Subject: New mobile laser welder for mould repair

We build repair equipment for toolmakers and sell it through dealers, whose fitters also install and service it. Their customers have moulds too heavy to bring to a bench welder. We want a 300 W pulsed laser welder on wheels, with a cantilever arm that brings the welding head to the mould. We expect to sell 150 a year.

One person wheels it up, places the head, watches the weld magnified, and steers the spot while feeding wire by hand. The spot must reach 1.3 m ahead of the cabinet at any height from 0.4 to 0.9 m above the floor. Fine movement under power should be at least 120 mm in both level directions and 80 mm in height. Side walls must be weldable without turning the mould.

The head must carry a further 2 kg, for a camera. With the arm fully out, a hand pressing down with 100 N must not tip the machine. Nothing may drop if the power fails.

Packed for moving, it must pass a 1.2 m door and stay within 1.6 m long and 1.4 m high. Total mass is at most 280 kg. It runs from a 220 V single-phase socket, 16 A, and draws no more than 3 kW. Toolrooms are dusty and between 10 and 35 °C. It has to satisfy EN 60825-1 for a class 4 laser, and EN 60204-1.

This is a premium product: precision and service life come before price, but we won't pay for show. Fitters should manage with hand tools and spares they can order anywhere.

We have a general metalworking shop with welding, machining, sheet work, finishing and assembly. Regular suppliers cover castings, forgings, plastics, profiles, gears, springs, electronics and optics.

---

## What reach does to a cart

The cabinet is 972 mm long, with the shoulder at x = 722 from its rear. A spot 1.3 m ahead of it puts the head about 1.3 m from the shoulder. I allow 22 kg for the lower link with its elbow drive, 16 kg for the upper link, 16 kg for the head and 2 kg extra at the lens. All masses are estimates.

- Shoulder, arm fully out: 22·0.35 + 16·0.95 + 16·1.6 + 2·1.8 = 52 kg m, or 510 N m. A 100 N hand at 1.8 m makes it 690 N m.
- Elbow: about 270 N m, or 400 N m with the hand.
- Tipping: the arm has about 43 kg m about the front axle. The 180 kg cabinet, 0.44 m behind it, restores 80 kg m.

The wheels therefore go far forward, at x = 880, and the laser and chiller stand behind them.

## Choices that shape the machine

| Question | Option | At the brief's limits | Result |
|---|---|---|---|
| Arm | One rigid link, 1.28 m | 2.27 m high upright; about 1.67 m long laid back with its head | Too big |
| | Two links, 595 and 940 mm | Folds over the deck, 1.25 m high | Chosen |
| Holding it | Counterweight at 0.5 m | 52 / 0.5 = 104 kg more | Over 280 kg |
| | Worm drives with brakes | 16 kg each | Chosen |
| Height axis | Third screw slide | 210 mm of fixed parts + 100 travel = 310 mm tall | Too tall |
| | Scissor lift | 58 mm below the slide when shut | Chosen |

## Two joints from one drive

Shoulder and elbow share every drive piece. A 400 W servo turns a 50:1 planetary gearbox and a module 3 worm with a 40-tooth wheel, 2000:1 in all. The lead angle is atan(3/36) = 4.8°, so the worm resists being driven back, and a spring brake backs it. At 570 N m the motor gives 570/(2000·0.9·0.45) = 0.70 N m of its 1.27.

The elbow axis stands 78 mm off the lower link's centre line, the worm's centre distance, so the motor lies inside the link.

Each link is a pair of 10 mm aluminium plates, 90 deep, on milled webs. At a window and an edge screw the pair's section modulus is 16,400 mm³, so 690 N m gives 42 MPa.

## Aiming by hand, moving by motor

A 40 mm ball under the tip lets the operator aim the head. Its seat is a cone of 12° to the axis, which multiplies the clamp's force by 1/sin 12° = 4.8. A knob draws an 8° wedge, and a disc spring keeps some drag while it is eased. I estimate 130 N m of hold from 3 N m on the knob. Head, camera and a 100 N hand ask about 60 N m.

Below it hang two identical slides, bolted table to table, then the lift and the optical bench. The optics turn 90° either way about the beam for side walls.

| Axis | Travel | Needs | Has |
|---|---|---|---|
| Shoulder | 132° | 510 N m; 690 with hand | 570 rated, 720 peak |
| Elbow | 135° | 270 N m; 400 with hand | the same |
| X, Y | 150 mm | about 140 N, slide upright | 300 N rated |
| Z | 100 mm | about 100 N | 129 N rated, scissor shut |
| Spot size | 20 mm | moves a 42 g cell | 5 N rated |

The lift is weakest when shut, where its screw pulls 180/44 = 4.1 times the load. The 60 N m at the ball also pitches the X slide's carriages, which bear 280 N m, and rolls the Y slide's, which bear 4·3920·0.014 = 220 N m.

## Making 150 a year

| Pieces | Material | Process |
|---|---|---|
| Frame | S235 tube, 40 × 40 × 3; sills 60 × 40 | sawn, jig drilled, welded |
| Floor, shoulder plate | S235, 3 and 12 mm | laser cut, welded |
| Skin, door, panels | DC01, 1.5 mm | laser cut, bent, powder coated |
| Link plates | 6061-T6, 10 mm | laser cut, hub seat routed, jig drilled |
| Link side covers | 6063-T6 | extruded, milled, drilled |
| Link strips | 5052-H32, 1.5 mm | laser cut |
| Link noses, tip cheeks | PA12 | powder printed |
| Worm housings, optical bodies, lift frames | 6061-T6 | milled, anodised |
| Slide bases | 6061-T6 | extruded, seats milled |
| Worms | 42CrMo4, tempered | turned, threaded, nitrided, journals ground |
| Ball, socket, shoe | 42CrMo4, tempered | turned, blackened |
| Wedge, piston | phosphor bronze | milled; turned |
| Cable spools, guards | acetal | turned |

The side covers use 2.9 m of profile a machine, some 430 m a year, which justifies a die. The 300 housings are milled: a casting would still need its bores and mating faces machined. Nitriding keeps the worm's flanks true without grinding.

## What we buy

Laser, chiller, servos with gearboxes, throated bronze wheels, bearings, rails, ball screws, steppers, collimator, microscope, lamp and switchgear are bought. Most are trade sizes. The worm wheel comes bored and keywayed, the lift's motor screw comes with a turned end, and the scissor's shoulder screws are ordered to length.

## A fibre that must not be wound

The armoured fibre wants a radius of 150 mm in motion and 100 at rest. A 100 mm cable drum at the joint would bend it far too tightly. It therefore runs freely past both joints on the near side, in a sleeve that locks at the least radius, and its slack lies in a loop on the laser's lid.

The shut links measure 110 + 2·47 = 204 mm across, and a 150 mm bend needs 300. So the elbow's last 70° of folding flexes the fibre between 150 and 100. This happens slowly, about once a move, with the laser off.

Water, argon, the head's signals and the elbow motor's cables run by the far drums, and the steppers' cables by the near spools. Spring retractors take up the slack in the cabinet.

## Building and servicing

Weld and coat the cabinet, then fit the wheels. Build both worm drives on the bench and shim them until the wheel is centred. Bolt on the shoulder, and install chiller, laser and electrics before the links. Hang slides, lift and optics from the ball. Thread the fibre before the link covers and the spools go on.

Side and rear panels leave by two latches each, the door by two cam locks. Three screws free the lens nose for a new cover glass, while the lens stays held.

## Against the brief

- **Reach: met.** 1.36 m at 0.4 m height and 1.39 m at 0.9 m, with the X slide fully back.
- **Fine travel: met.** 150 × 150 × 100 mm.
- **Side walls: met.** ±90°.
- **2 kg extra: not shown.** By estimate the shoulder needs 510 of its 570 N m with the head level. Tilted forward, the head asks more, so that sum has to be done with weighed masses.
- **100 N at full reach: to be tested; leaning on the head: missed.** By estimate the castors lift at (80 − 43)·9.81/1.64 = 221 N, so nobody may lean on the head. Someone at the eyepieces will, so before release the cabinet needs fold-out feet ahead of the front wheels, and a switch that keeps the arm in until they are down. Their reach, and what a leaning person puts on the worm drives, have to be worked out; they cost mass and floor room at the mould. Pressing while the shoulder moves asks 690 N m, more than the 570 that its bronze teeth bear, and too near the 720 peak for estimated masses. It needs a stronger wheel and gearbox, or a load sensor that stops the arm in time.
- **Power failure: to be tested.** Servos and slides have spring brakes; the lift relies on its self-locking screw and the ball on friction.
- **Packed size: met.** 1.25 m high, about 1.3 m long and 0.8 m wide over the hard parts; the hose loops add a little.
- **Mass: to be weighed.** By estimate it is 250 kg without the feet, which must fit in the 30 kg left. Whether one person can push it over a real floor is to be tested too.
- **Supply: met.** Laser 1,400 W, chiller 700 and 24 V supply 400 make 2.5 kW. The arm cannot run while the laser fires.
- **10 to 35 °C: to be tested; dust: missed.** The laser leaves up to 1.1 kW of heat in the water; the chiller's maker must confirm that it removes this at 35 °C. The cabinet's vents have no dust filters yet; their size and the air they let through have to be worked out.
- **Standards: missed until head and pendant have what they lack, then to be tested.** Key, stop button, room interlock, two contactors and a shutter in the eyepieces' path are provided, and a sounder on the console gives the emission warning. It sounds only while a firing button is held, so a white lamp beside it also shows that the laser is switched on. The pendant's 4 m cord can take it more than 2 m from there, so it has a lamp of its own. The lens can get as far: with the arm out, the lift down and the head tilted forward it is 1.46 + 0.63 = 2.09 m ahead of the console's lamp and 0.29 m to its side, or 2.11 m away. So before release the head needs a lamp too, wired like the others. Each lamp's current holds a relay in the laser's enable line: if either current stops, the laser can't fire. The only stop button is on the console, out of reach from a far mould, so the pendant needs one too.
- **Service: missed in part.** Panels, covers and the cover glass need only hand tools, but the worm wheels are shrunk on, and the sizes named above are made to order. Dealers therefore stock the worm drive as one exchange unit, shimmed, greased and with its motor, along with those sizes. Socket screws hold it: eight M10 under the shoulder or six M8 at the elbow, and sixteen M8 in the hubs. But the link plates on one side must come off first, and how a fitter holds the arm meanwhile has to be worked out and tried. Will the buyer accept that in place of spares from anywhere?
- **Precision and service life: not shown.** Play and sag at the spot, and the hours that worm wheels and lift screw last, are still to be calculated and then tried.
- **Price: not costed.**

Other weak spots: the fibre's supplier must confirm the folding duty. No sensor reads the ball joint, so the operator must watch the head while the arm moves. The castors' brake pedals can stand 32 mm out behind the cabinet. The model still lacks the fold-out feet and their switch, the stronger wheel and gearbox or the load sensor, the pendant's stop button, the dust filters, and the head's emission lamp.

design.py (build123d, millimetres) builds the pieces and their assembly, and ends with product, the parts list, where each made piece names the folder of its shop programs. Its other words: bodies: what moves as one, the first standing still; joins: how the copies of a body hold; joints: a tree, each at 0 in the pose drawn; after: joints that move first; holds_by: the pair that keeps a setting, or hand, or load; stops: copies that meet at the end of a range; loops: pins that close a linkage; couples: gears, screws, belts and cables; rolls: how it runs on the floor; cables: drawn only; order: each copy with the way it comes from, and how far; show: about six seconds of the product at work; along: threaded on before the wire is fixed; yearly: how many are made in a year; spec: the ratings, loads, sizes and flows of such a product; turn: leaves its place by turning; drives: what moves each axis; tools: tool points with their payload; unit: two parts of one bought reducer or screw. Part 1 of 7:

FILE: design.py
"""Mobile laser welder for mould repair: a cabinet on wheels, a folding arm, a ball joint, three fine axes and an optical head."""

import itertools
from functools import cache
from math import atan, ceil, cos, degrees, hypot, pi, radians, sin, sqrt, tan

from build123d import *


X, Y, Z = Vector(1, 0, 0), Vector(0, 1, 0), Vector(0, 0, 1)
LOW, HIGH = (Align.CENTER, Align.CENTER, Align.MIN), (Align.CENTER, Align.CENTER, Align.MAX)
CUT, KEEP = Mode.SUBTRACT, Mode.INTERSECT


def pm(size, about=0):
    return (about - size, about + size)


def grid(*axes):
    """Every point that the given x, y (and z) values make."""
    return list(itertools.product(*(a if isinstance(a, (tuple, list, range)) else (a,) for a in axes)))


def ring(count, radius, z, start=0, centre=(0, 0)):
    turns = [radians(start + 360 * k / count) for k in range(count)]
    return [(centre[0] + radius * cos(a), centre[1] + radius * sin(a), z) for a in turns]


def seats(way, points):
    """A place at each point, with its z along way."""
    return [Location(Plane(p, x_dir=Z if abs(way.X) > 0.9 else X - way * way.X, z_dir=way)) for p in points]


def both(places):
    """The places, and their mirror images in y."""
    flip = lambda v: Vector(v.X, -v.Y, v.Z)
    planes = [Plane(at) for at in places]
    return [*places, *(Location(Plane(flip(p.origin), x_dir=flip(p.x_dir), z_dir=flip(p.z_dir))) for p in planes)]


def on(frames, places):
    """The places, in each of the frames."""
    listed = lambda v: v if isinstance(v, (list, tuple)) else [v]
    return [frame * at for frame in listed(frames) for at in listed(places)]


# ---- Screws and their holes
PITCH = {3: 0.5, 4: 0.7, 5: 0.8, 6: 1, 8: 1.25, 10: 1.5, 12: 1.75, 16: 2}
CLEAR = {3: 3.4, 4: 4.5, 5: 5.5, 6: 6.6, 8: 9, 10: 11, 12: 13.5}
CAP_HEAD = {3: 5.5, 4: 7, 5: 8.5, 6: 10, 8: 13, 10: 16}
KEY_FLATS = {3: 2.5, 4: 3, 5: 4, 6: 5, 8: 6, 10: 8}
CLINCH = {4: (5.4, 7.9, 2), 6: (8.7, 11, 4)}  # shank, body, height
RIVET_NUT, RIVET_HEAD = {5: (7, 10), 6: (9, 11.2)}, 1.5  # hole, and length as set; depth of the countersunk head

# ---- Cabinet: x from its rear face, y from its middle, z from the ground
SKIN, HALF, FRONT_HALF, CORNER_R = 1.5, 320, 285, 20
INNER_HALF = FRONT_HALF - SKIN
FLOOR_Z, FLOOR_T, SEAM_Z, LEDGE_Z, DECK_Z = 68, 3, 742, 832, 858
FLOOR_TOP, DECK_UNDER = FLOOR_Z + FLOOR_T, DECK_Z - SKIN
GAP, PLAY, TAB_PLAY = 2, 0.3, 1  # round every panel, at its stops, and at each end of its tabs
EDGE_BREAK = 0.3  # on the cut edges of sheet and plate
PANEL_X, STEP_X = (50, 690), 703
STEP_END = STEP_X + HALF - FRONT_HALF
DECK_REAR, DECK_X = 30, (62, 866)  # foot of its rear slope, ends of its flat
DOOR_X, CORNER_X, BOW_R, BOW_ANGLE = 921, 940, 1290, 12
BOW_APEX = CORNER_X + FRONT_HALF * tan(radians(BOW_ANGLE))
BOW_CENTRE = BOW_APEX - BOW_R / cos(radians(BOW_ANGLE))
FRONT_X = BOW_CENTRE + BOW_R
CORNER_Z = DECK_Z - (CORNER_X - DECK_X[1])
AXLE_X, WHEEL_D, WHEEL_W, WHEEL_Y, AXLE_D, SLEEVE_D = 880, 200, 45, 263, 20, 25
AXLE_Z, ARCH_R, ARCH_Y = WHEEL_D / 2, 112, 245
TUBE, TUBE_WALL, TUBE_R, SILL_H = 40, 3, 4.5, 60  # frame
POST_Y, RAIL_Z = INNER_HALF - TUBE / 2, DECK_UNDER - TUBE / 2
SILL_Y, SILL_X, SILL_TOP = POST_Y - TUBE, (20, 925), FLOOR_TOP + SILL_H
POST_X, TOP_RAIL_X, CROSS_X, FLOOR_RAIL_X, SHELF_Z = (85, 745), (65, 860), (85, 620, 820), (145, 745), 570
VENT_COLUMNS, VENT_ROWS, VENT_PITCH, VENT_RISE, VENT_D, VENT_Z = 20, 52, 30, 8.6, (4, 10), 590
REAR_HALF, REAR_Z, REAR_VENT = 255, (165, 625), (8, 19, 24, 17, 112, 540)  # columns, rows, pitch, rise, middle, top
PANEL_LIP, PANEL_KNEE, PANEL_TUCK, PANEL_TAB, TAB_W = 15, 42, 22, 200, 30
LATCH_AT, LATCH_DROP, LATCH_BODY, LATCH_PLAY = 212, 32, (34, 46), 0.8
LOCK_Y, LOCK_Z, LOCK_D, LOCK_FLATS, DOOR_TAB_Y, DOOR_TAB = 258, 698, 19, 16, 120, 8
EYE_AT, LOW_EYE_AT, PAD = (785, 670), (905, 150), (40, 12)
CASTOR_AT, CASTOR_HOLES, CASTOR_D, CASTOR_TRAIL, CASTOR_PEDAL = (36, SILL_Y), (22, 28), 50, 23, 68
HANDLE_Y, HANDLE_Z, HANDLE_OUT, HANDLE_D, HANDLE_HOLES = 185, 790, 27, 20, 9
LID_X, LID_EDGE, TRAY_X, TRAY_Y, TRAY_DEEP, HINGE_X, HINGE_HOLES = (95, 615), -142, (115, 590), (-240, -155), 70, (175, 545), (18, 11)
LID_NOTCH, CORD_Y, CORD_D = (55, 24), -200, 8  # depth, width and middle of the notch that the pendant's cord goes in and out by
LAPS, LAP_X, LAP_R, LAP_Z, LAP_RISE = 4, (126, 514), 33, 810, 9  # the spare cord in the tray, over the strut
RECESS, RECESS_AT = (360, 48), 46  # its slot, and how far down the slope
ISOLATOR_AT, ISOLATOR_HOLES = (803, 788), 18
DISPLAY_AT, DISPLAY_CUT = (-150, 682), (96, 52)
PORT_Z, MAINS_Y, ARGON_Y, DRAIN_Y, INTERLOCK_Y = 128, -170, -45, 150, 190
BOX_X, BOX_HALF, BOX_H, BOX_SCREWS, CONDUIT_Y = (318, 590), 108, 110, (340, 454, 568), 88
CONSOLE_AT, CONSOLE_HALF, CONSOLE_SIDE = (668, -142, DECK_Z), 112, [(0, 0), (32, 155), (82, 155), (162, 22), (162, 0)]
CONSOLE_HOLES, SCREEN_CUT, STOP_AT, KEY_AT, KEY_SWITCH_FLATS = grid((20, 88), pm(80)), (186, 126), (54, 62), (54, -62), 14.5
EMISSION_AT, SOUNDER_AT = (54, 21), (54, -21)  # between stop button and key
CONSOLE_T, CONSOLE_WAY, NOTCH = 4, (65, 36), (28, 40)  # its base; place and bore of its grommet; the cable notches of the motor box
CONSOLE_COVER, COVER_AT, COVER_WINDOW, COVER_HOLES, PULL_CUT = (204, 98), 99, (170, 76), grid(pm(94), pm(40)), (88, 28)  # COVER_AT is measured up the console's back
HOLSTER_AT, HOLSTER, HOLSTER_WINDOW, HOLSTER_HOLES = (860, -FRONT_HALF, 470), (44, 46, 170), (52, 132), grid(pm(50), (62, 122))
HOLSTER_LIP, HOLSTER_LIP_H, PENDANT_LIFT = 8, 26, 70  # lifted so far, the pendant's waist passes between the upper lips
PENDANT, PENDANT_FACE, PENDANT_WALL = (42, 165, 38), 3, 7  # half width, length, depth
PENDANT_SCREWS, PENDANT_BUTTONS = [*grid(pm(30), (3.5, 161.5)), *grid(pm(28.3), 85)], [(-18, 126), (18, 126), (0, 99)]
STICK_AT, STICK_HOLES, PENDANT_LAMP = 42, 22, (0, 146)

# ---- Inside the cabinet
CHILLER_X, CHILLER_HOLES = (112, 688), grid((200, 660), pm(SILL_Y))
CONDENSER_X, FAN_Y, FAN_Z, FAN_D, FAN_T, FAN_HOLES = CHILLER_X[0] + 45, 105, 235, 180, 40, grid(pm(80), pm(80))
DUCT_HALF, DUCT_Z, DUCT_GAP = 212, (218, 554), 1.5  # round the rear panel's vents
LASER_X, LASER_HALF, LASER_H, LASER_HOLES = (136, 636), 205, 133, grid((176, 596), pm(218))
LASER_PORT_L, FIBRE_PORT = 14, (120, 95)  # its ports stand out so far; y of the fibre's, and its height over the shelf
LASER_PORT_X = LASER_X[1] + LASER_PORT_L
SHELF_X, SHELF_T, SHELF_HOLES = (130, 670), 2, grid((160, 640), pm(POST_Y))
GEAR_X, GEAR_T, GEAR_Z, GEAR_HALF = POST_X[1] + TUBE / 2, 2, (225, 735), 270  # the plate of the electrics
GEAR_HOLES = grid(pm(POST_Y), (260, 600))
SERVO_DRIVES, STEP_DRIVES, SUPPLY_AT, BOARD_AT, DIN_AT = [(205, 620), (145, 620)], [(205, 390), (155, 390), (105, 390)], (-90, 310), (-60, 470), (-62, 650)
SERVO_HOLES, STEP_HOLES, SUPPLY_HOLES, DIN_HOLES, DIN_L = 86, 56, 114, 160, 336
BOARD, BOARD_HOLES, BOARD_T, PILLAR_H = (200, 130), grid((-95, 0, 95), pm(60)), 1.6, 10
PLUGS = {"24 V": (-80, -57), "valve": (-60, -57), "laser": (-25, -57), "safety": (10, -57), "limits": (45, -57), "pendant": (-92, 0), "screen": (-72, 57),
         "head": (-32, 57), "shoulder": (25, 57), "elbow": (62, 57), "Y": (92, 28), "X": (92, 0), "Z": (92, -28)}  # on the board
DIN_U = {"breaker": -198, "first contactor": -156, "second contactor": -110, "relay": -74, "filter": -36, "terminals": 19, "fuses": 66}  # along the rail
EARTH_AT, GEAR_WINDOW, GEAR_WAY = (50, 260), ((80, 530), (-205, 520)), 46
DECK_WAY, RETRACTOR_Y, RETRACTOR_D, RETRACTOR_H = ((BOX_X[0] + 15, BOX_X[1] - 30), (65, 238)), (46, 106), 50, 18  # the way is under the motor box
SERVICE_X, SERVICE_Y, SERVICE_Z = 290, {1: -30, -1: 4}, 722  # the two bundles' service loops: their centre, and where they start on the laser's lid

# ---- Worm drive of shoulder and elbow: y is the joint's axis, the worm lies along x below it
MODULE, TEETH, WORM_D, FACE_W, BACKLASH, FLANK = 3, 40, 36, 30, 0.1, 20
WORM_Z, LEAD = -(MODULE * TEETH + WORM_D) / 2, pi * MODULE
WORM_THREAD, WORM_SEAT, WORM_JOURNAL, WORM_BEARING = 32, 50, 25, (25, 47, 15)
DRUM_R, DRUM_HALF, DRUM_BORE, FOOT_Z, PAD_Z = 73, 42, 128, -112, -80
K5, N7 = 0.012, 0.02  # over size on the seat of a bearing's inner ring, and under size on that of its outer ring
SHRINK, SHIM = 0.08, 0.5  # the wheel goes on hot; shims are picked to take the play out of the taper bearings, and to centre the wheel on the worm within 0.05
MAIN_BEARING, HUB_HALF, WHEEL_BORE, SHAFT_END, SHAFT_HALF = (40, 68, 19), 20, 42, 38, 114
COVER_D, COVER_T, COVER_SCREW_R, TRIP_R, TRIP_PROUD, TRIP_GAP = 152, 10, 68.5, 61, 1, 0.8
TRIP_AT, LOWER_SWITCH, UPPER_SWITCH = (ring(1, TRIP_R, 0, angle)[0][:2] for angle in (5, -3.5, -5.5))  # the switches trip just outside the range
FLANGE, FLANGE_HOLES, FLANGE_L, INPUT_D = 62, 24.75, 60, 14  # 70 bolt circle and 50 pilot of a size 60 gearbox
GEARBOX_X, SLEEVE_L = -DRUM_R - FLANGE_L, 54
FOOT_HOLES, FOOT_PINS, SIDE_HOLES = grid((-62, -21, 21, 62), pm(35)), [(-42, 20), (42, -20)], grid((-42, 0, 42), -97)
SIDE_PINS = grid(pm(62), -97)
PIN_D, PIN_SLOT, SIDE_PIN_DEEP, FOOT_PIN_DEEP = 8, 9, 12, 8  # the housing's dowels, and the length of the slot that takes the second of each pair
GREASE_ANGLE, GREASE_Y, GREASE_Z, GREASE_L = 35, 11, -36, 8  # two plugs over the wheel, and one over the mesh
HUB_D, HUB_PILOT, HUB_T, HUB_SCREW_R, HUB_KEY_Y, HUB_KEY_L, HUB_END = 104, 56, 12, 40, 73, 36, 94
CAP_D, CAP_T, CAP_HOLES, GUARD_D, CABLE_DRUM, CABLE_DRUM_WALL = 165, 8, grid(pm(9.5), pm(9.5)), 160, 100, 2

# ---- Arm: each link has x along it from its joint, and its centre line above the joint's axis
SHOULDER_AT, LOWER_L, LOWER_RISE, UPPER_L, UPPER_RISE, UPPER_ANGLE = (722, 165, 985), 595, 40, 940, 32, 26
ELBOW_RISE = LOWER_RISE - WORM_Z
PLATE_Y, PLATE_T, PLATE_HALF, ROOT_R, SCALLOP_R, WINDOW_W = 54, 10, 45, 70, 84, 48
PLATE_OUT, ROW_Y = PLATE_Y + PLATE_T, PLATE_Y + PLATE_T / 2
SIDE_Y, SIDE_WALL, SIDE_CHAMFER, SIDE_START, STRIP_HALF = 112, 2, 26, 45, 66
LINK_HALF = PLATE_HALF + SIDE_WALL
LOWER_ROW, UPPER_ROW = range(110, 501, 65), range(110, 891, 65)
LOWER_WEBS, UPPER_WEBS, WEB_T, WEB_HOLES = (140,), (140, 440, 705), 20, 27
LOWER_WINDOWS, UPPER_WINDOWS = [(180, 470)], [(180, 400), (480, 665), (745, 885)]
NOSE_L, CHEEK_L, DOME_R, TONGUE, TONGUE_HOLES, TONGUE_Y = 86, 46, 54, 26, (-8, -19), 74
TIP_HOLES, OUTLETS, BUFFER_AT = grid(-28, pm(WEB_HOLES)), [(822, 40), (866, 25)], 480
OUTLET_X, OUTLET_HALF, OUTLET_T, OUTLET_HOLES = (788, 894), 42, 3, grid((796, 886), pm(35))
TIP_POCKET_X, TIP_POCKET_HALF, TIP_POCKET_R, TIP_LAND_Z = (-34, 19), 30, 9, 20  # over the socket's screws, and the top of its rear wall
REST, REST_HOLES, DECK_REST_X, STRUT_L = (40, 56, 42), 20, 836, 236
REST_PIN_D, REST_PIN_Z, REST_PLATE, REST_PLATE_T, REST_PLATE_HOLES = 16.5, 24, 32, 2, grid(pm(11.5), pm(11.5))
CABLE_Y, LOWER_TIES, UPPER_TIES = 88, [(110, 46), (480, 44)], [(100, 38), (690, 34)]  # inside the side covers
SOCKET_LEAN, SOCKET_SEAT, BALL_DROP, SOCKET_D, BALL_D, STEM_D = 20, 44, 108, 58, 40, 16
SOCKET_TOP, SOCKET_HOLES, KNOB_Z, KNOB_SEAT, KNOB_END, THRUST_T = BALL_DROP - SOCKET_SEAT, grid(pm(12), pm(21)), 44, 26.8, 59, 4
KNOB_D, KNOB_FLUTES, FLUTE_D, FLUTE_DEEP, FLUTE_L = 32, 10, 12, 1.5, 22  # the flutes
KNOB_THREAD, TAIL_D, TAIL_SEAT, TAIL_FLOAT, TAIL_T = (-10, 17), 6.5, -24, 0.1, 2  # the knob's spindle
SEAT_ANGLE, PISTON_ANGLE, WEDGE, WEDGE_X, SPRING_Z, SPRING_H, SHOE_Z, ROOF_Z = 12, 30, 8, (-16, 13), 26, 1.8, 34.5, 51

# ---- The fibre's own way: over the laser's lid, up through the deck, and along the near side of both links, between the hubs and the cable spools
FIBRE_D, LIMITER_D, FIBRE_Y = 8, 12, 85  # the armoured cable, its bend-limiting sleeve, and their distance from the arm's middle
LEAST_BEND, ROLLING_BEND = 100, 150  # radii at which the sleeve locks: anywhere, and from the service loop to the middle of the lower link
FIXED_BEND, LOOP_BEND, EASY_BEND = LEAST_BEND + 5, ROLLING_BEND + 5, 220  # radii as it is laid
FIBRE_WAY, FIBRE_WAY_BORE, FIBRE_WAY_ROOM = (772, 80), 36, 25  # the deck's grommet, which passes the QBH plug, and the shoulder plate's distance from its middle
FIBRE_LOOP_X, FIBRE_LOOP_Y, FIBRE_RISE_X = 240, (-195, 145), 712  # the service loop's back and legs, and the foot of the rise to the deck
FOLD_AT, FOLD_PLAY = (-63, -17), 1  # centre of its bend round the folded elbow, from that axis along and across the lower link; play in the nose and the upper cover
FOLD_NOTCH_X, SPOOL_D, SPOOL_FLANGE = 115, 118, 2  # end of the upper cover's notch; the flange that keeps the near bundle off the fibre

# ---- Slide: x along it from the middle of the travel, z from the base's back
TRAVEL, SLIDE_X, SLIDE_HALF, SLIDE_FLOOR, SLIDE_WALL, SLIDE_SIDE, SLIDE_H = 150, (-212, 128), 32, 8, 4, 46, 60
RAIL_Y, RAIL_Z0, RAIL_L, RAIL_PITCH, RAIL_SEAT, RAIL_SEAT_X = 14, SLIDE_FLOOR - 1, 225, 25, 12.05, (-122, 136)
RAIL_HOLES = [RAIL_PITCH * (k - 4) for k in range(9)]
CARRIAGES, CARRIAGE_H, CARRIAGE_HOLES = grid(pm(18), pm(RAIL_Y)), 13, grid(pm(7.5), pm(10))
SCREW_Z, SCREW_LEAD, BLOCK_X, END_T = 37, 4, (-170, -114), 10
TABLE_HALF, TABLE_WING, TABLE_TOP, TABLE_HOLES = 36, 43, 76, grid(pm(24), pm(37))
TABLE_Z, TABLE_FLOOR, TABLE_WALL, NUT_WALL, WING_Z = RAIL_Z0 + CARRIAGE_H, 3, 6, 21, SLIDE_SIDE + 2
NUT_HOLES, MOTOR_HOLES = grid(pm(11.3), pm(11.3, SCREW_Z)), 15.5  # NEMA 17 face
BASE_HOLES, BLOCK_HOLES, END_HOLES, LID_HOLES = (-72, -24, 24, 112), grid((-150, -123), pm(7)), grid(pm(22), SLIDE_FLOOR / 2), pm(18)
MOUNT_Y, SWITCH_AT, FRONT_SWITCH_AT, RETURN_AT, RETURN_D, BUMP_AT, RETAINER_Y = 24, (23, 28), (23, 48), (23, 28), 6, (-23, 28), 16.3
BRAKE_D, BRAKE_L, ENCODER_L, SOCKET_Z, LEAD_WAY, PLUG_L, LEAD_BEND = 32, 14, 8, 12, 3.5, 24, 50
WALL_SCREWS = [*grid((-121, -111, 96, 106), 39), (-199, 22)]  # in one wall; they shut the holes for oiling screw, bearings and brake

# ---- Head: from the ball's centre
STEM_L, STEM_PIN_Z, CROSS_T, X_OUT = 56, -41, 14, 70
X_BASE_Z = -STEM_L - 2 * TABLE_TOP - CROSS_T
LIFT, ARM_SPAN, ARM_RISE, ARM_T, PIVOT_D, PIVOT_X, PIVOT_Z, LIFT_HALF = 100, 180, 44, 6, 8, 184, -208, 41
SLOT_X, LOW_Z = PIVOT_X - ARM_SPAN, PIVOT_Z - ARM_RISE
SLOT_L = ARM_SPAN - sqrt(ARM_SPAN**2 + ARM_RISE**2 - (ARM_RISE + LIFT) ** 2)
CROSSING = (PIVOT_X - ARM_SPAN / 2, PIVOT_Z - ARM_RISE / 2)
BUSH_D, BUSH_L, BUSH_FLANGE, PIVOT_SPRING_H = 10, 6.5, 1, 0.6
INNER_Y, OUTER_Y = LIFT_HALF + BUSH_FLANGE, LIFT_HALF + ARM_T + 2 * BUSH_FLANGE
PIVOT_L = BUSH_FLANGE + ARM_T + PIVOT_SPRING_H  # of a shoulder that takes one arm
PIVOT_END = INNER_Y + ARM_T + PIVOT_L
LIFT_X, LIFT_FLOOR, LIFT_INNER, LIFT_MOTOR_X, LIFT_NUT_R = (-22, 206), -274, 33, 94, 8
LIFT_HOLE_Y, LIFT_SWITCH_Y, LIFT_LEAD_AT, UPPER_SUNK, CROSSHEAD_SUNK = 26, -26.5, (26, 16.5), 3, 8.8
LIFT_SOCKET_AT, LIFT_RETURN_AT, CROSSHEAD_HALF = (22, 13), (-18, 16.5), 12
LIFT_PLATE_HOLES = grid((LIFT_X[0] + END_T / 2, LIFT_MOTOR_X - END_T / 2), pm(LIFT_HOLE_Y))
BEAM_Z, BENCH_X, BENCH_HALF, BENCH_Z, BENCH_WALL = -305, (-30, 206), 32.5, (-336, -280), 8
BENCH_Y = BENCH_HALF - BENCH_WALL / 2
BENCH_HOLES, COLLIMATOR_HOLES, SPOT_X = grid((40, 125, 170), pm(BENCH_Y)), grid(pm(16), pm(16, BEAM_Z)), 55
CLAMP_X, TUBE_D, CLAMP_SCREW_AT, DIAL_AT = 236, 40, (221, -338), (222, -210)
CLAMP_HOLES = [(-BENCH_Y, -288), (BENCH_Y, -288), (-BENCH_Y, -322)]
JUNCTION_X, JUNCTION_Y, JUNCTION_Z, JUNCTION_FLOOR, JUNCTION_LID = (135, 228), -60, (-351, -281), -35, 2
JUNCTION_HOLES, JUNCTION_LID_HOLES = [(141, -286), (141, -328), (185, -286)], [(150, -286), (200, -286), (159, -347), (188, -347)]
PORT_Y, CONDUIT_Z, GAS_Z, FERRULE_L, ELBOW_AT = -47, (-297, -309, -321), -335, 10, (-10, -260)
BRANCH_X, BRANCH_T, BRANCH_HOLES, SLEEVE_Z, INLET_Z, LEADS_X = (168, 194), 20, grid(181, (-315, -328)), -312, -315, 209  # in the junction box
TERMINALS_X, TERMINALS_Z, TERMINALS_T, TERMINALS_SCREWS = (150, 196), -297, 10, (154, 192)  # its terminal strip
BRACKET_T, BRACKET_HOLES, SLEEVE_D_THICK, SLEEVE_D_THIN = 6, grid((-10, 14), pm(BENCH_Y)), 26, 16
CLIP_T, CLIP_REACH, SMALL_CLIP_REACH = 2, 24, 17  # of a P-clip: band with lining, and from its middle to its screw
CLIP_AT = (-180, 0, BENCH_Z[0] + SLEEVE_D_THICK / 2 + CLIP_T)
SMALL_CLIP_Y, SMALL_CLIP_Z = -BENCH_Y - SMALL_CLIP_REACH, BENCH_Z[0] - BRACKET_T - SLEEVE_D_THIN / 2 - CLIP_T
ADJUSTER_X, ADJUSTER_HALF, ADJUSTER_T, ADJUSTER_HOLES = (BENCH_X[0], SPOT_X + 22), 23, 2, grid(BENCH_X[0] + 6, pm(18, BEAM_Z))  # the plate under the spot stepper
EXPANDER_D, EXPANDER_L, SPOT_TRAVEL, PINION_D, PINION_Y = 28, 36, 10, 8, (-18, -10.5)
OPTIC_X, OPTIC_HALF, OPTIC_Z, LENS_X, FACE_T = (296, 372), 33, (-338, -242), 336, 8
TUBE_HOLES, FACE_HOLES = grid(pm(19), pm(19, BEAM_Z)), grid(pm(29), (-250, -312))
PUSH_HOLES, PULL_Z, SHIELD_AT, SHIELD_HALF = [(-12, -282), (12, -282), (0, -312)], -294, (389, -330), 26
TIP_D, SEAT_D, SEAT_GROOVE, ADJUSTER_L, PULL_L, PULL_SUNK = 4, 3, (8, 2), 20, 12, 5  # the mirror's mount
MIRROR_SPRING = {"wire": 0.8, "outer": 7.2, "active_coils": 2.5, "free_length": 9.5, "fitted_length": 6}  # 19 N
BARREL_D, BARREL_Z, NOSE_Z, LENS_Z, GLASS_Z, NOSE_SCREW_R, JET_Z, JET_ANGLES = 50, -428, -446, -412, -432, 20.5, -441, (248, 292)
SPACER_GROOVE_Z, SPACER_GROOVE_D = -424, 29
LENS_SEAL, SLEEVE_END = 1.2, 26  # a 1.5 seal as squeezed; where the gas nozzle seats
SCOPE_AT, SCOPE_ANGLE, EYE_Y = (374, 0, -217), 42, 31
GAS_PATH = [(238, PORT_Y, GAS_Z), (254, PORT_Y, -332), (272, PORT_Y, -334), (281, -46, -352), (283, -43, -400), (286, -37, -452)]
LAMP_PATH = [(221, BENCH_HALF + 10, -280), (226, 66, -278), (244, 90, -320), (254, 84, -380), (266, 66, -424)]
SPOT_AT = (LENS_X, 0, LENS_Z - 150)

SHOULDER = Pos(SHOULDER_AT)
LOWER = Location(Plane(SHOULDER_AT, x_dir=Z, z_dir=X))
ELBOW = LOWER * Pos(LOWER_L, 0, ELBOW_RISE)
UPPER = Pos(ELBOW.position) * Rot(0, -UPPER_ANGLE, 0)
TIP = UPPER * Pos(UPPER_L, 0, UPPER_RISE)
TIP_BLOCK = TIP * Rot(0, -SOCKET_LEAN, 0)
SOCKET = TIP_BLOCK * Pos(0, 0, -BALL_DROP)
HEAD = Pos(SOCKET.position)
Y_SLIDE = HEAD * Location(Plane((0, 0, -STEM_L), x_dir=Y, z_dir=-Z))
X_SLIDE = HEAD * Pos(X_OUT, 0, X_BASE_Z)
Y_TABLE, X_TABLE = Y_SLIDE, X_SLIDE * Pos(-X_OUT, 0, 0)
OPTIC = HEAD * Pos(LENS_X, 0, 0)
ALONG_X = Rot(0, 90, 0)  # lays a turned piece's axis along x
SHOULDER_WORM = SHOULDER * Pos(0, 0, WORM_Z) * ALONG_X
ELBOW_WORM = ELBOW * Pos(0, 0, WORM_Z) * ALONG_X * Rot(0, 0, (UPPER_ANGLE - 90) * TEETH % 360)
FLIP = Rot(180, 0, 0)
SIDES = [Rot(-90, 0, 0), Rot(90, 0, 0)]  # a turned piece's axis outward, on each side of a joint
# Panels have x along them, y into the cabinet and z up from their top edge.
NEAR_PANEL, FAR_PANEL = (Pos(sum(PANEL_X) / 2, s * HALF, SEAM_Z - GAP) * Rot(0, 0, 90 + 90 * s) for s in pm(1))
REAR_PANEL = Pos(0, 0, REAR_Z[1] - GAP) * Rot(0, 0, -90)
SLOPE = Location(Plane((DECK_X[1], 0, DECK_Z), x_dir=Y, z_dir=X + Z)) * Pos(0, -RECESS_AT, 0)
CONSOLE = Pos(CONSOLE_AT)
SCREEN_FROM, SCREEN_TO = (Vector(x, 0, z) for x, z in CONSOLE_SIDE[2:4])
SCREEN = Location(Plane((SCREEN_FROM + SCREEN_TO) / 2, x_dir=Y, z_dir=(SCREEN_TO - SCREEN_FROM).cross(Y)))
WALL = Pos(HOLSTER_AT) * Rot(90, 0, 0)  # the holster's back: y up, z out of the cabinet
GRIP = WALL * Pos(0, SKIN, 2 * SKIN)
GEAR = Location(Plane((GEAR_X + GEAR_T, 0, 0), x_dir=Y, z_dir=X))  # the face of the electrics' plate


def on_bow(y, z):
    """A place on the bowed front, with z out of it."""
    out = Vector(sqrt(BOW_R**2 - y**2), y, 0)
    return Location(Plane(out + Vector(BOW_CENTRE, 0, z), x_dir=Z, z_dir=out))


# ---- Features


def block(x, y, z, mode=Mode.ADD, r=0, about=Axis.Z):
    """A box between limits; r rounds the edges that run along about."""
    x, y, z = sorted(x), sorted(y), sorted(z)
    box = Solid.make_box(x[1] - x[0], y[1] - y[0], z[1] - z[0], Plane((x[0], y[0], z[0])))
    add(box.fillet(r, box.edges().filter_by(about)) if r else box, mode=mode)


def boss(d, length, way, points):
    with Locations(*seats(way, points)):
        Cylinder(d / 2, length, align=LOW)


def drill(d, depth, way, points, lead_in=0):
    """Holes whose mouths lie at the points and face way."""
    with Locations(*seats(way, points)):
        Cylinder(d / 2, depth, align=HIGH, mode=CUT)
        if lead_in:
            Cone(d / 2, d / 2 + lead_in, lead_in, align=HIGH, mode=CUT)


def countersink(size, depth, way, points):
    drill(CLEAR[size], depth, way, points, lead_in=(2.24 * size + 0.2 - CLEAR[size]) / 2)


def counterbore(size, depth, sunk, way, points):
    drill(CLEAR[size], depth, way, points)
    drill(CAP_HEAD[size] + 1, sunk, way, points)


def rivet_nut_holes(size, points, way=Z):
    drill(RIVET_NUT[size][0], TUBE_WALL, way, points, lead_in=RIVET_HEAD)


def hexagon(flats, z0, z1, mode=Mode.ADD):
    corners = [p[:2] for p in ring(6, flats / sqrt(3), 0)]
    extrude(Pos(0, 0, z0) * outline(corners), z1 - z0, dir=Z, mode=mode)


def outline(points):
    """A face through corners (u, v), or (u, v, radius)."""
    spots, edges, ends = [Vector(p[:2]) for p in points], [], []
    for k, (p, here) in enumerate(zip(points, spots)):
        come, go = (here - spots[k - 1]).normalized(), (spots[(k + 1) % len(spots)] - here).normalized()
        back = p[2] * tan(radians(come.get_angle(go)) / 2) if len(p) > 2 else 0
        ends.append((here - come * back, here + go * back))
        if back:
            edges.append(Edge.make_tangent_arc(ends[-1][0], come, ends[-1][1]))
    edges += [Edge.make_line(a[1], b[0]) for a, b in zip(ends, ends[1:] + ends[:1]) if (a[1] - b[0]).length > 1e-6]
    face = Face(Wire(edges))
    return face if face.normal_at().Z > 0 else -face


def bent(points, t=SKIN):
    """The section of a bent sheet: points are the corners of one face, and the metal lies to their left. A third value is an inside radius other than t."""
    spots = [Vector(p[:2]) for p in points]
    ways = [(b - a).normalized() for a, b in zip(spots, spots[1:])]
    near, far = [tuple(spots[0])[:2]], [tuple(spots[0] + Z.cross(ways[0]) * t)[:2]]
    for p, here, come, go in zip(points[1:], spots[1:], ways, ways[1:]):
        r, left = p[2] if len(p) > 2 else t, come.cross(go).Z > 0
        other = here + Z.cross(come + go) * (t / (1 + come.dot(go)))
        near.append((here.X, here.Y, r + t * left))
        far.append((other.X, other.Y, r + t * (not left)))
    return outline([*near, tuple(spots[-1])[:2], tuple(spots[-1] + Z.cross(ways[-1]) * t)[:2], *far[::-1]])


def run(face, way, start, end, mode=Mode.ADD):
    """Extrudes a sketch along X (drawn in y, z), Y (drawn in x, z) or Z (drawn in x, y)."""
    plane = Plane.YZ if way.X else Plane.XZ if way.Y else Plane.XY
    extrude(Pos(way * start) * (plane * face), end - start, dir=way, mode=mode)


def turned(*points, mode=Mode.ADD):
    """Revolves corners (diameter, z) about Z; a third value is the corner's chamfer."""
    spots, corners = [Vector(p[0] / 2, p[1]) for p in points], []
    for k, (p, here) in enumerate(zip(points, spots)):
        sides = (spots[k - 1], spots[(k + 1) % len(spots)])
        corners += [here + (s - here).normalized() * p[2] for s in sides] if len(p) > 2 else [here]
    revolve(Plane.XZ * outline([(c.X, c.Y) for c in corners]), Axis.Z, mode=mode)


def obround(length, width):
    """A slot along u, about the origin."""
    return outline([(u * length / 2, v * width / 2, width / 2) for u, v in ((-1, -1), (1, -1), (1, 1), (-1, 1))])


def double_d(d, flats):
    """A hole that keeps a lock's body from turning."""
    return (disc(d) & outline([(-d, -flats / 2), (d, -flats / 2), (d, flats / 2), (-d, flats / 2)])).face()


def disc(d, at=(0, 0)):
    return Pos(at) * Face(Wire.make_circle(d / 2))


def keyseat(width, length, depth, radius, z):
    """A keyseat in a shaft along Z, on its +x side."""
    run(Pos(0, z) * Rot(0, 0, 90) * obround(length, width), X, radius - depth, radius + 1, CUT)


def dowel_seats(depth, way, points):
    """A reamed hole for the first dowel and, for the second, a slot that points at it: both go in, though their distance strays."""
    hole, slot = map(Vector, points)
    drill(PIN_D, depth, way, [hole])
    extrude(Plane(slot, x_dir=slot - hole, z_dir=way) * obround(PIN_SLOT, PIN_D), depth, dir=-way, mode=CUT)


def pan(x, y, depth):
    """An open pan of sheet below z = 0, with its four walls bent up."""
    for way, (a, b), (start, end) in ((Y, x, y), (X, y, x)):
        run(bent([(a, 0), (a, -depth), (b, -depth), (b, 0)]), way, start + 2 * SKIN + 0.5, end - 2 * SKIN - 0.5)


# ======== Frame: square tube, with rectangular sills, MIG welded


def frame_tube(length, height=TUBE):
    """Tube along x from the origin, with a vent hole for welding."""
    with BuildPart() as tube:
        with BuildSketch(Plane.YZ):
            RectangleRounded(TUBE, height, TUBE_R)
            RectangleRounded(TUBE - 2 * TUBE_WALL, height - 2 * TUBE_WALL, TUBE_R - TUBE_WALL, mode=CUT)
        extrude(amount=length)
        drill(CLEAR[5], TUBE_WALL, -Y, [(length / 2, -TUBE / 2, 0)])
    return tube.part


def make_sill():
    with BuildPart() as sill:
        add(frame_tube(SILL_X[1] - SILL_X[0], SILL_H))
        drill(SLEEVE_D, TUBE, Y, [(AXLE_X - SILL_X[0], TUBE / 2, AXLE_Z - FLOOR_TOP - SILL_H / 2)])
        rivet_nut_holes(6, [(x - SILL_X[0], 0, SILL_H / 2) for x, y in CHILLER_HOLES if y > 0])
    return sill.part


def make_floor_rail():
    return frame_tube(2 * SILL_Y - TUBE)


def make_post():
    with BuildPart() as post:
        add(frame_tube(RAIL_Z - TUBE / 2 - FLOOR_TOP))
        rivet_nut_holes(5, [(z - FLOOR_TOP, 0, TUBE / 2) for y, z in GEAR_HOLES if y > 0])
    return post.part


def make_shelf_rail():
    start = POST_X[0] + TUBE / 2
    with BuildPart() as rail:
        add(frame_tube(POST_X[1] - POST_X[0] - TUBE))
        rivet_nut_holes(6, [(x - start, 0, TUBE / 2) for x, y in SHELF_HOLES if y > 0])
    return rail.part


def make_top_rail():
    return frame_tube(TOP_RAIL_X[1] - TOP_RAIL_X[0])


def make_cross_rail():
    with BuildPart() as rail:
        add(frame_tube(2 * POST_Y - TUBE))
        rivet_nut_holes(5, [(y + POST_Y - TUBE / 2, 0, -TUBE / 2) for y in RETRACTOR_Y], -Z)
    return rail.part


def make_shoulder_plate():
    """Under the deck, about the shoulder's middle."""
    x0, y0 = SHOULDER_AT[:2]
    with BuildPart() as plate:
        block((CROSS_X[1] + TUBE / 2 - x0, CROSS_X[2] - TUBE / 2 - x0), (-80, POST_Y - TUBE / 2 - y0), (-PAD[1], 0))
        drill(CLEAR[10], PAD[1], Z, [(*p, 0) for p in FOOT_HOLES])
        x, y = FIBRE_WAY[0] - FIBRE_WAY_ROOM - x0, FIBRE_WAY[1] + FIBRE_WAY_ROOM - y0
        block((x, x + 100), (y - 100, y), (-PAD[1], 0), CUT, PAD[1])  # room for the fibre's grommet
    return plate.part


def make_eye_pad():
    side, thick = PAD
    with BuildPart() as pad:
        block(pm(side / 2), pm(side / 2), (0, thick), r=5)
        drill(12, thick, Z, [(0, 0, thick)])
    return pad.part


def make_floor():
    tuck, arch_x = HALF - PANEL_LIP - 1, AXLE_X - ARCH_R - SKIN
    side = [(0, HALF, CORNER_R), (PANEL_X[0] - GAP, HALF), (PANEL_X[0] - GAP, tuck), (PANEL_X[1] + GAP, tuck), (PANEL_X[1] + GAP, HALF), (STEP_X, HALF),
            (STEP_END, FRONT_HALF), (arch_x, FRONT_HALF), (arch_x, ARCH_Y), (FRONT_X + 20, ARCH_Y)]
    with BuildPart() as floor:
        run(outline([(x, -y, *r) for x, y, *r in side] + side[::-1]), Z, 0, FLOOR_T)
        run(disc(2 * BOW_R + 12, (BOW_CENTRE, 0)), Z, 0, FLOOR_T, KEEP)
        for x, s in grid(pm(PANEL_TAB, sum(PANEL_X) / 2), pm(1)):  # slots for the panels' tabs
            block(pm(TAB_W / 2 + TAB_PLAY, x), pm(1.6, s * (HALF - PANEL_TUCK - SKIN / 2)), (0, FLOOR_T), CUT)
        with Locations(*[on_bow(y, 0) * Pos(0, 0, -SKIN / 2) for y in pm(DOOR_TAB_Y)]):
            Box(4 * FLOOR_T, TAB_W + 2 * TAB_PLAY, 2.4, mode=CUT)
        drill(CLINCH[6][0], FLOOR_T, Z, [(CASTOR_AT[0] + x, s * CASTOR_AT[1] + y, FLOOR_T) for x, y, s in grid(*map(pm, CASTOR_HOLES), pm(1))])
        drill(CLEAR[12], FLOOR_T, Z, grid(LOW_EYE_AT[0], pm(LOW_EYE_AT[1]), FLOOR_T))
    return floor.part


# ======== Skin: 1.5 mm sheet, stitch welded to the frame and powder coated
# Laser-cut blanks that aren't tumbled, but for the shims, are brushed on both faces while flat, which breaks their edges and holes; these are drawn square


def cheek():
    """The flat side of the cabinet's front part, which runs on under the deck; its outer face lies on y = 0."""
    arch_x, arch_z, strip_z = AXLE_X - ARCH_R, AXLE_Z + ARCH_R, RAIL_Z - TUBE / 2
    with BuildPart() as wall:
        run(outline([(DECK_REAR, strip_z), (STEP_X + 15, strip_z), (STEP_X + 15, FLOOR_TOP), (arch_x, FLOOR_TOP), (arch_x, arch_z, ARCH_R), (DOOR_X - PLAY, arch_z),
                     (DOOR_X - PLAY, SEAM_Z - GAP), (CORNER_X, SEAM_Z - GAP), (CORNER_X, CORNER_Z), (DECK_X[1], DECK_Z, 3), (DECK_X[0], DECK_Z, 3), (DECK_REAR, LEDGE_Z)]), Y, 0, SKIN)
        drill(CLEAR[12], SKIN, -Y, [(EYE_AT[0], 0, EYE_AT[1])])
    return wall.part


def make_far_cheek():
    return cheek()


def make_near_cheek():
    x, z = ISOLATOR_AT
    with BuildPart() as wall:
        add(cheek())
        drill(CLEAR[12], SKIN, -Y, [(x, 0, z)])
        drill(CLEAR[4], SKIN, -Y, grid(pm(ISOLATOR_HOLES, x), 0, pm(ISOLATOR_HOLES, z)))
        drill(CLINCH[4][0], SKIN, -Y, [(HOLSTER_AT[0] + u, 0, HOLSTER_AT[2] + v) for u, v in HOLSTER_HOLES])
    return wall.part


def make_wheel_arch():
    with BuildPart() as arch:
        run(bent([(-ARCH_R, FLOOR_Z - AXLE_Z), (-ARCH_R, ARCH_R, ARCH_R), (DOOR_X - 1 - AXLE_X, ARCH_R)]), Y, 0, INNER_HALF - ARCH_Y)
    return arch.part


def make_arch_wall():
    """Its front edge also guides the door."""
    low, high, front = SILL_TOP - AXLE_Z - 10, ARCH_R + SKIN, on_bow(ARCH_Y, 0).position.X - AXLE_X
    with BuildPart() as wall:
        run(outline([(-high, low), (front, low), (front, high), (-high, high, 60)]), Y, 0, SKIN)
    return wall.part


def make_side_post():
    """The slanted step from the side panel in to the cheek, about its half height."""
    half, edge = (SEAM_Z - FLOOR_TOP) / 2, PANEL_X[1] + GAP
    with BuildPart() as post:
        run(bent([(edge, PANEL_TUCK - HALF), (edge, -HALF), (STEP_X, -HALF), (STEP_END - 1.1, -FRONT_HALF - 1.1)]), Z, -half, half)
    return post.part


def make_rear_wall():
    edge, r = PANEL_X[0] - GAP, CORNER_R - SKIN
    with BuildPart() as wall:
        run(bent([(edge, HALF), (0, HALF, r), (0, -HALF, r), (edge, -HALF)]), Z, FLOOR_TOP, SEAM_Z)
        block((0, SKIN), pm(REAR_HALF), REAR_Z, CUT, 3, Axis.X)
        block((0, SKIN), pm(DISPLAY_CUT[0] / 2 + 0.2, DISPLAY_AT[0]), pm(DISPLAY_CUT[1] / 2 + 0.2, DISPLAY_AT[1]), CUT)
        for y, d in ((MAINS_Y, 20), (ARGON_Y, 12), (DRAIN_Y, 12), (INTERLOCK_Y, 12)):
            drill(d + 0.4, SKIN, -X, [(0, y, PORT_Z)])
    return wall.part


def make_lintel():
    """The stepped strip over a panel: the panel shuts against it and the latches catch behind it."""
    back, top = PANEL_LIP + LATCH_PLAY + SKIN, PLAY + SKIN
    with BuildPart() as lintel:
        run(bent([(back, -12), (back, top, 0.8), (2 * SKIN, top), (2 * SKIN, 14)]), X, -280, 280)
    return lintel.part


def make_rear_sill():
    with BuildPart() as sill:
        block(pm(REAR_HALF + 10), (SKIN, PANEL_TUCK + 12), (-FLOOR_T, 0))
        for x in pm(PANEL_TAB):
            block(pm(TAB_W / 2 + TAB_PLAY, x), pm(1.6, PANEL_TUCK + SKIN / 2), (-FLOOR_T, 0), CUT)
    return sill.part


def band_line(back):
    r, y = CORNER_R - back, FRONT_HALF + 0.75 * back
    return [(STEP_END - 0.75 * back, y), (STEP_X, HALF), (0, HALF, r), (0, -HALF, r), (STEP_X, -HALF), (STEP_END - 0.75 * back, -y)]


def make_band():
    with BuildPart() as band:
        run(bent(band_line(SKIN)), Z, SEAM_Z, LEDGE_Z - SKIN)
        drill(CLEAR[5], SKIN, -X, grid(0, pm(HANDLE_Y), pm(HANDLE_HOLES, HANDLE_Z)))
    return band.part


def make_band_ledge():
    with BuildPart() as ledge:
        run(outline([*band_line(0), (DECK_REAR, -FRONT_HALF), (DECK_REAR, FRONT_HALF)]), Z, -SKIN, 0)
    return ledge.part


def deck_way(more=0):
    (rear, front), (near, far) = DECK_WAY
    return outline([(*p, 20 + more) for p in ((rear - more, near - more), (front + more, near - more), (front + more, far + more), (rear - more, far + more))])

def make_deck():
    x0, y0 = SHOULDER_AT[:2]
    drop, rim = FRONT_X - DECK_X[1] + 1, (CORNER_X - DECK_X[1]) * sqrt(2) - RECESS_AT + 2
    tip = (FRONT_X - DECK_X[1]) * sqrt(2) - RECESS_AT + 1.4
    with BuildPart() as deck:
        run(bent([(DECK_X[1] + drop, DECK_Z - drop), (DECK_X[1], DECK_Z), (DECK_X[0], DECK_Z), (DECK_REAR, LEDGE_Z)]), Y, -INNER_HALF, INNER_HALF)
        with BuildSketch(Plane(SLOPE)):  # the slope ends on the bowed brow
            with BuildLine():
                ThreePointArc((-FRONT_HALF, -rim), (0, -tip), (FRONT_HALF, -rim))
                Polyline((FRONT_HALF, -rim), (FRONT_HALF, -2 * tip), (-FRONT_HALF, -2 * tip), (-FRONT_HALF, -rim))
            make_face()
            SlotOverall(*RECESS)
        extrude(amount=-SKIN, mode=CUT)
        top = (DECK_UNDER, DECK_Z)
        block(pm((TRAY_X[1] - TRAY_X[0]) / 2 - 3, sum(TRAY_X) / 2), (TRAY_Y[0] + 3, TRAY_Y[1] - 8), top, CUT, 8)
        run(deck_way(), Z, *top, CUT)
        drill(CLEAR[10], SKIN, Z, [(x0 + x, y0 + y, DECK_Z) for x, y in FOOT_HOLES])
        drill(CLEAR[4], SKIN, Z, [(CONSOLE_AT[0] + x, CONSOLE_AT[1] + y, DECK_Z) for x, y in CONSOLE_HOLES])
        drill(CONSOLE_WAY[1] + 4, SKIN, Z, [(CONSOLE_AT[0] + CONSOLE_WAY[0], CONSOLE_AT[1], DECK_Z)])
        drill(FIBRE_WAY_BORE + 4, SKIN, Z, [(*FIBRE_WAY, DECK_Z)])  # behind the console
        drill(CLINCH[4][0], SKIN, Z, [(x + u, LID_EDGE + HINGE_HOLES[1], DECK_Z) for x, u in grid(HINGE_X, pm(HINGE_HOLES[0]))])
        drill(CLEAR[5], SKIN, Z, grid(DECK_REST_X + 12, pm(REST_HOLES, y0), DECK_Z))
    return deck.part


def bow(half):
    edge = BOW_APEX - half * tan(radians(BOW_ANGLE))
    return [(edge, -half), (BOW_APEX, 0, BOW_R - SKIN), (edge, half)]


def make_brow():
    lowest = DECK_Z - (FRONT_X - DECK_X[1]) - SKIN * sqrt(2)
    with BuildPart() as brow:
        run(bent(bow(INNER_HALF)), Z, SEAM_Z - GAP, CORNER_Z)
        run(disc(2 * BOW_R, (0, lowest + BOW_R)), X, DOOR_X, FRONT_X + 1, CUT)
    return brow.part


def make_recess():
    with BuildPart() as recess:
        pan(pm(RECESS[0] / 2 + 8), pm(RECESS[1] / 2 + 6), 18)
    return recess.part


def make_cable_tray():
    with BuildPart() as tray:
        pan(TRAY_X, TRAY_Y, TRAY_DEEP)
    return tray.part


def make_door():
    """Its tabs go four times as deep as the gap above it, so it comes out only unlocked and leaning forward."""
    foot = FLOOR_TOP - DOOR_TAB
    with BuildPart() as door:
        run(bent([(DOOR_X, -FRONT_HALF), *bow(FRONT_HALF), (DOOR_X, FRONT_HALF)]), Z, foot, SEAM_Z - 2 * GAP)
        for s in pm(1):
            block((DOOR_X, FRONT_X), (s * (ARCH_Y - SKIN - PLAY), s * HALF), (foot, AXLE_Z + ARCH_R + 2 * SKIN), CUT)
            block((DOOR_X, FRONT_X), (s * (DOOR_TAB_Y + TAB_W / 2), s * HALF), (foot, FLOOR_TOP), CUT)
        block((DOOR_X, FRONT_X + 1), pm(DOOR_TAB_Y - TAB_W / 2), (foot, FLOOR_TOP), CUT)
        for y in pm(LOCK_Y):
            extrude(on_bow(y, LOCK_Z) * double_d(LOCK_D + 0.4, LOCK_FLATS + 0.4), 2 * SKIN, both=True, mode=CUT)
    return door.part


def vented_panel(width, height, vents):
    """Its tabs stand in slots and two latches hold its top; vents are (x, z, diameter)."""
    field = Face(Wire.make_polygon([(-width / 2, -60), (width / 2, -60), (width / 2, PANEL_KNEE + 10 - height), (-width / 2, PANEL_KNEE + 10 - height)]))
    pierced = Face(field.outer_wire(), [Wire.make_circle(d / 2, Plane((x, z, 0))) for x, z, d in vents])
    with BuildPart() as panel:
        run(bent([(PANEL_LIP, 0), (0, 0), (0, PANEL_KNEE - height), (PANEL_TUCK, 14 - height), (PANEL_TUCK, -height - 5)]), X, -width / 2, width / 2)
        for a, b in ((-width, -PANEL_TAB - TAB_W / 2), pm(PANEL_TAB - TAB_W / 2), (PANEL_TAB + TAB_W / 2, width)):
            block((a, b), (0, 2 * PANEL_TUCK), (-height - 5, -height), CUT)
        for x in pm(LATCH_AT):
            block(pm(LATCH_BODY[0] / 2 + 0.2, x), (0, SKIN), pm(LATCH_BODY[1] / 2 + 0.2, -LATCH_DROP), CUT)
        run(field, Y, 0, SKIN, CUT)
        run(pierced, Y, 0, SKIN)
    return panel.part


@cache
def make_side_panel():
    vents = [(VENT_PITCH * (k - (VENT_COLUMNS - 1 - row % 2) / 2), VENT_Z - SEAM_Z + GAP - row * VENT_RISE, round(VENT_D[0] + (VENT_D[1] - VENT_D[0]) * row / (VENT_ROWS - 1), 1))
             for row in range(VENT_ROWS) for k in range(VENT_COLUMNS - row % 2)]
    return vented_panel(PANEL_X[1] - PANEL_X[0], SEAM_Z - GAP - FLOOR_TOP, vents)


def make_rear_panel():
    columns, rows, pitch, rise, middle, top = REAR_VENT
    vents = [(x + pitch * (k - (columns - 1 - row % 2) / 2), top - REAR_Z[1] - row * rise, 13) for x in pm(middle) for row in range(rows) for k in range(columns - row % 2)]
    return vented_panel(2 * (REAR_HALF - GAP), REAR_Z[1] - GAP - REAR_Z[0], vents)


def make_lid():
    edge, top = -FRONT_HALF - 1 - SKIN, DECK_Z + SKIN
    with BuildPart() as lid:
        run(bent([(LID_EDGE - 1, top), (edge, top), (edge, LEDGE_Z + 2)]), X, *LID_X)
        run(Pos(LID_X[1], CORD_Y) * obround(2 * LID_NOTCH[0], LID_NOTCH[1]), Z, DECK_Z, top, CUT)  # open to the front, so that the lid lifts off the cord
        drill(CLINCH[4][0], SKIN, Z, [(x + u, LID_EDGE - HINGE_HOLES[1] - 16, top) for x, u in grid(HINGE_X, pm(HINGE_HOLES[0]))])
    return lid.part


def make_box_wall():
    """A side of the motor box, about its middle."""
    half, top = (BOX_X[1] - BOX_X[0]) / 2 - 2 * SKIN - 0.5, BOX_H - SKIN
    with BuildPart() as wall:
        run(bent([(BOX_HALF, 0), (BOX_HALF, top), (BOX_HALF - 22, top)]), X, -half, half)
        drill(CLINCH[4][0], SKIN, Z, [(x - sum(BOX_X) / 2, BOX_HALF - 13, top) for x in BOX_SCREWS])
    return wall.part


def make_box_lid():
    with BuildPart() as lid:
        run(bent([(BOX_X[1], 0.5), (BOX_X[1], BOX_H), (BOX_X[0], BOX_H), (BOX_X[0], 0.5)]), Y, -BOX_HALF, BOX_HALF)
        block(pm(3, BOX_X[1]), pm(FLANGE / 2 + 2), (-10, SHOULDER_AT[2] + WORM_Z + FLANGE / 2 + 2 - DECK_Z), CUT, 3, Axis.X)
        for y in pm(CONDUIT_Y):
            block(pm(3, BOX_X[1]), pm(NOTCH[0] / 2, y), (-20, NOTCH[1]), CUT, NOTCH[0] / 2 - 1, Axis.X)
        drill(CLEAR[4], SKIN, Z, grid(BOX_SCREWS, pm(BOX_HALF - 13), BOX_H))
        drill(CLEAR[6], SKIN, Z, [(BOX_SCREWS[2], 0, BOX_H)])
    return lid.part


def make_handle_post():
    """Along z from its foot; the bar's socket faces +y."""
    with BuildPart() as post:
        run(outline([(-17, 0), (17, 0), (17, HANDLE_OUT + 15, 15), (-17, HANDLE_OUT + 15, 15)]), Y, -14, 14)
        drill(HANDLE_D + 0.2, 16, Y, [(0, 14, HANDLE_OUT)], lead_in=0.5)
        drill(5, 12, -Z, grid(pm(HANDLE_HOLES), 0, 0))
    return post.part


def make_handle_bar():
    with BuildPart() as bar:
        with BuildSketch():
            Circle(HANDLE_D / 2)
            Circle(HANDLE_D / 2 - 2, mode=CUT)
        extrude(amount=HANDLE_Y + 1.8, both=True)
    return bar.part


@cache
def make_axle_sleeve():
    """Welded through the sill, so that the axle's nut can't crush it."""
    with BuildPart() as sleeve:
        turned((16.2, -TUBE, 0.5), (SLEEVE_D - 0.1, -TUBE, 0.5), (SLEEVE_D - 0.1, 0, 0.5), (16.2, 0, 0.5))
    return sleeve.part


def make_stub_axle():
    """Outward along z from the sill's outer face."""
    collar = WHEEL_Y - SILL_Y - TUBE / 2
    end, shank = collar + WHEEL_W - 6, AXLE_D - 0.06
    with BuildPart() as axle:
        turned((0, -TUBE - 22), (16, -TUBE - 22, 1.5), (16, 0), (30, 0, 0.5), (30, collar, 0.5), (shank, collar), (shank, end, 1), (0, end))
        drill(8, 20, Z, [(0, 0, end)])
    return axle.part


# ======== Console, holster and pendant


CONSOLE_BACK = Vector(CONSOLE_SIDE[1][0], 0, CONSOLE_SIDE[1][1]).normalized()
CORD_GLAND, BACK_COVER = (Location(Plane(p, x_dir=Y, z_dir=CONSOLE_BACK.cross(Y))) for p in (CONSOLE_BACK * 32 - Y * 40, CONSOLE_BACK * COVER_AT))


def make_console_shell():
    with BuildPart() as shell:
        run(bent(CONSOLE_SIDE[:0:-1] + [(CONSOLE_BACK.X / 2, CONSOLE_BACK.Z / 2)]), Y, SKIN - CONSOLE_HALF, CONSOLE_HALF - SKIN)
        with Locations(SCREEN):
            Box(SCREEN_CUT[0] + 0.4, SCREEN_CUT[1] + 0.4, 4 * SKIN, mode=CUT)
        top = CONSOLE_SIDE[1][1]
        drill(16.2, SKIN, Z, [(*p, top) for p in (STOP_AT, EMISSION_AT, SOUNDER_AT)])
        run(Pos(KEY_AT) * double_d(16.3, KEY_SWITCH_FLATS + 0.3), Z, top - SKIN, top, CUT)
        with Locations(CORD_GLAND):
            Cylinder(8.2, 4 * SKIN, mode=CUT)
        with BuildSketch(Plane(BACK_COVER)):
            RectangleRounded(*COVER_WINDOW, 6)
            with Locations(*COVER_HOLES):
                Circle(CLINCH[4][0] / 2)
        extrude(amount=2 * SKIN, both=True, mode=CUT)
    return shell.part


def make_console_cover():
    with BuildPart() as cover:
        block(pm(CONSOLE_COVER[0] / 2), pm(CONSOLE_COVER[1] / 2), (0, SKIN), r=10)
        run(obround(*(size + 0.3 for size in PULL_CUT)), Z, 0, SKIN, CUT)
        drill(CLEAR[4], SKIN, Z, [(*p, SKIN) for p in COVER_HOLES])
    return cover.part


def make_console_side():
    with BuildPart() as side:
        run(outline([CONSOLE_SIDE[0], *((*p, 2 * SKIN) for p in CONSOLE_SIDE[1:4]), CONSOLE_SIDE[4]]), Y, 0, SKIN)
    return side.part


def make_console_base():
    with BuildPart() as base:
        block((2.5, CONSOLE_SIDE[4][0] - SKIN), pm(CONSOLE_HALF - SKIN), (0, CONSOLE_T))
        block((35, 145), pm(68), (0, CONSOLE_T), CUT, 10)
        drill(4, CONSOLE_T, Z, [(*p, CONSOLE_T) for p in CONSOLE_HOLES])
    return base.part


def make_holster():
    half, deep, high = HOLSTER
    out, low, top = half + SKIN, *HOLSTER_WINDOW
    with BuildPart() as holster:
        run(bent([(HOLSTER_LIP - out, deep), (-out, deep), (-out, 0), (out, 0), (out, deep), (out - HOLSTER_LIP, deep)]), Y, 2 * SKIN + 1, high)
        for s in pm(1):
            block((s * (half - 13), s * 2 * half), (low, top), (SKIN, deep), CUT)
            block((s * (half - 3), s * 2 * half), (low, top), (0, SKIN), CUT)
            block((s * (half - 13), s * 2 * half), (top, high - HOLSTER_LIP_H), (deep - 2 * SKIN - 1, deep), CUT)
        block(pm(half + 13), (low + 3, top - 3), (0, SKIN), r=3)
        run(bent([(20, SKIN), (SKIN, SKIN), (SKIN, deep - 2)]), X, 4 - half, half - 4)
        drill(CLEAR[4], SKIN, Z, [(*p, SKIN) for p in HOLSTER_HOLES])
    return holster.part


def pendant_outline(inset=0):
    """Waisted, with the joystick at its lower end."""
    w, length, waist = PENDANT[0] - inset, PENDANT[1] - inset, 27.5 - inset
    side = [(w, inset, 15 - inset), (w, 62 - inset / 4, 20 - inset), (waist, 85, 22 + inset), (w, 110 + inset / 4, 20 - inset), (w, length, 14 - inset)]
    return outline(side + [(-x, y, r) for x, y, r in side[::-1]])


def make_pendant_case():
    deep = PENDANT[2]
    with BuildPart() as case:
        run(pendant_outline(), Z, 0, deep)
        run(pendant_outline(PENDANT_WALL), Z, 3, deep, CUT)
        drill(3, 9, Z, [(*p, deep) for p in PENDANT_SCREWS])
        drill(16, PENDANT_WALL, Y, [(0, PENDANT[1], deep / 2)])
    return case.part


def make_pendant_face():
    with BuildPart() as face:
        run(pendant_outline(), Z, -PENDANT_FACE, 0)
        drill(CLEAR[3], PENDANT_FACE, Z, [(*p, 0) for p in PENDANT_SCREWS])
        drill(16.2, PENDANT_FACE, Z, [(*p, 0) for p in [*PENDANT_BUTTONS, PENDANT_LAMP]])
        drill(41, PENDANT_FACE, Z, [(0, STICK_AT, 0)])
        drill(3, PENDANT_FACE, Z, grid(pm(STICK_HOLES), pm(STICK_HOLES, STICK_AT), 0))
    return face.part


# ======== Shelf and electrics


def make_shelf():
    rear, front = SHELF_X
    with BuildPart() as shelf:
        run(bent([(rear, 22), (rear, 0), (front, 0), (front, 22)], SHELF_T), Y, -INNER_HALF + 4, INNER_HALF - 4)
        drill(CLEAR[6], SHELF_T, Z, [(*p, SHELF_T) for p in SHELF_HOLES])
        drill(CLINCH[6][0], SHELF_T, Z, [(*p, SHELF_T) for p in LASER_HOLES])
    return shelf.part


DUCT_FANS = grid(SILL_TOP + FAN_Z, pm(FAN_Y))
DUCT_HOLES, DUCT_DEEP = [(u + du, v + dv) for u, v in DUCT_FANS for du, dv in FAN_HOLES], CONDENSER_X - FAN_T - SKIN - DUCT_GAP
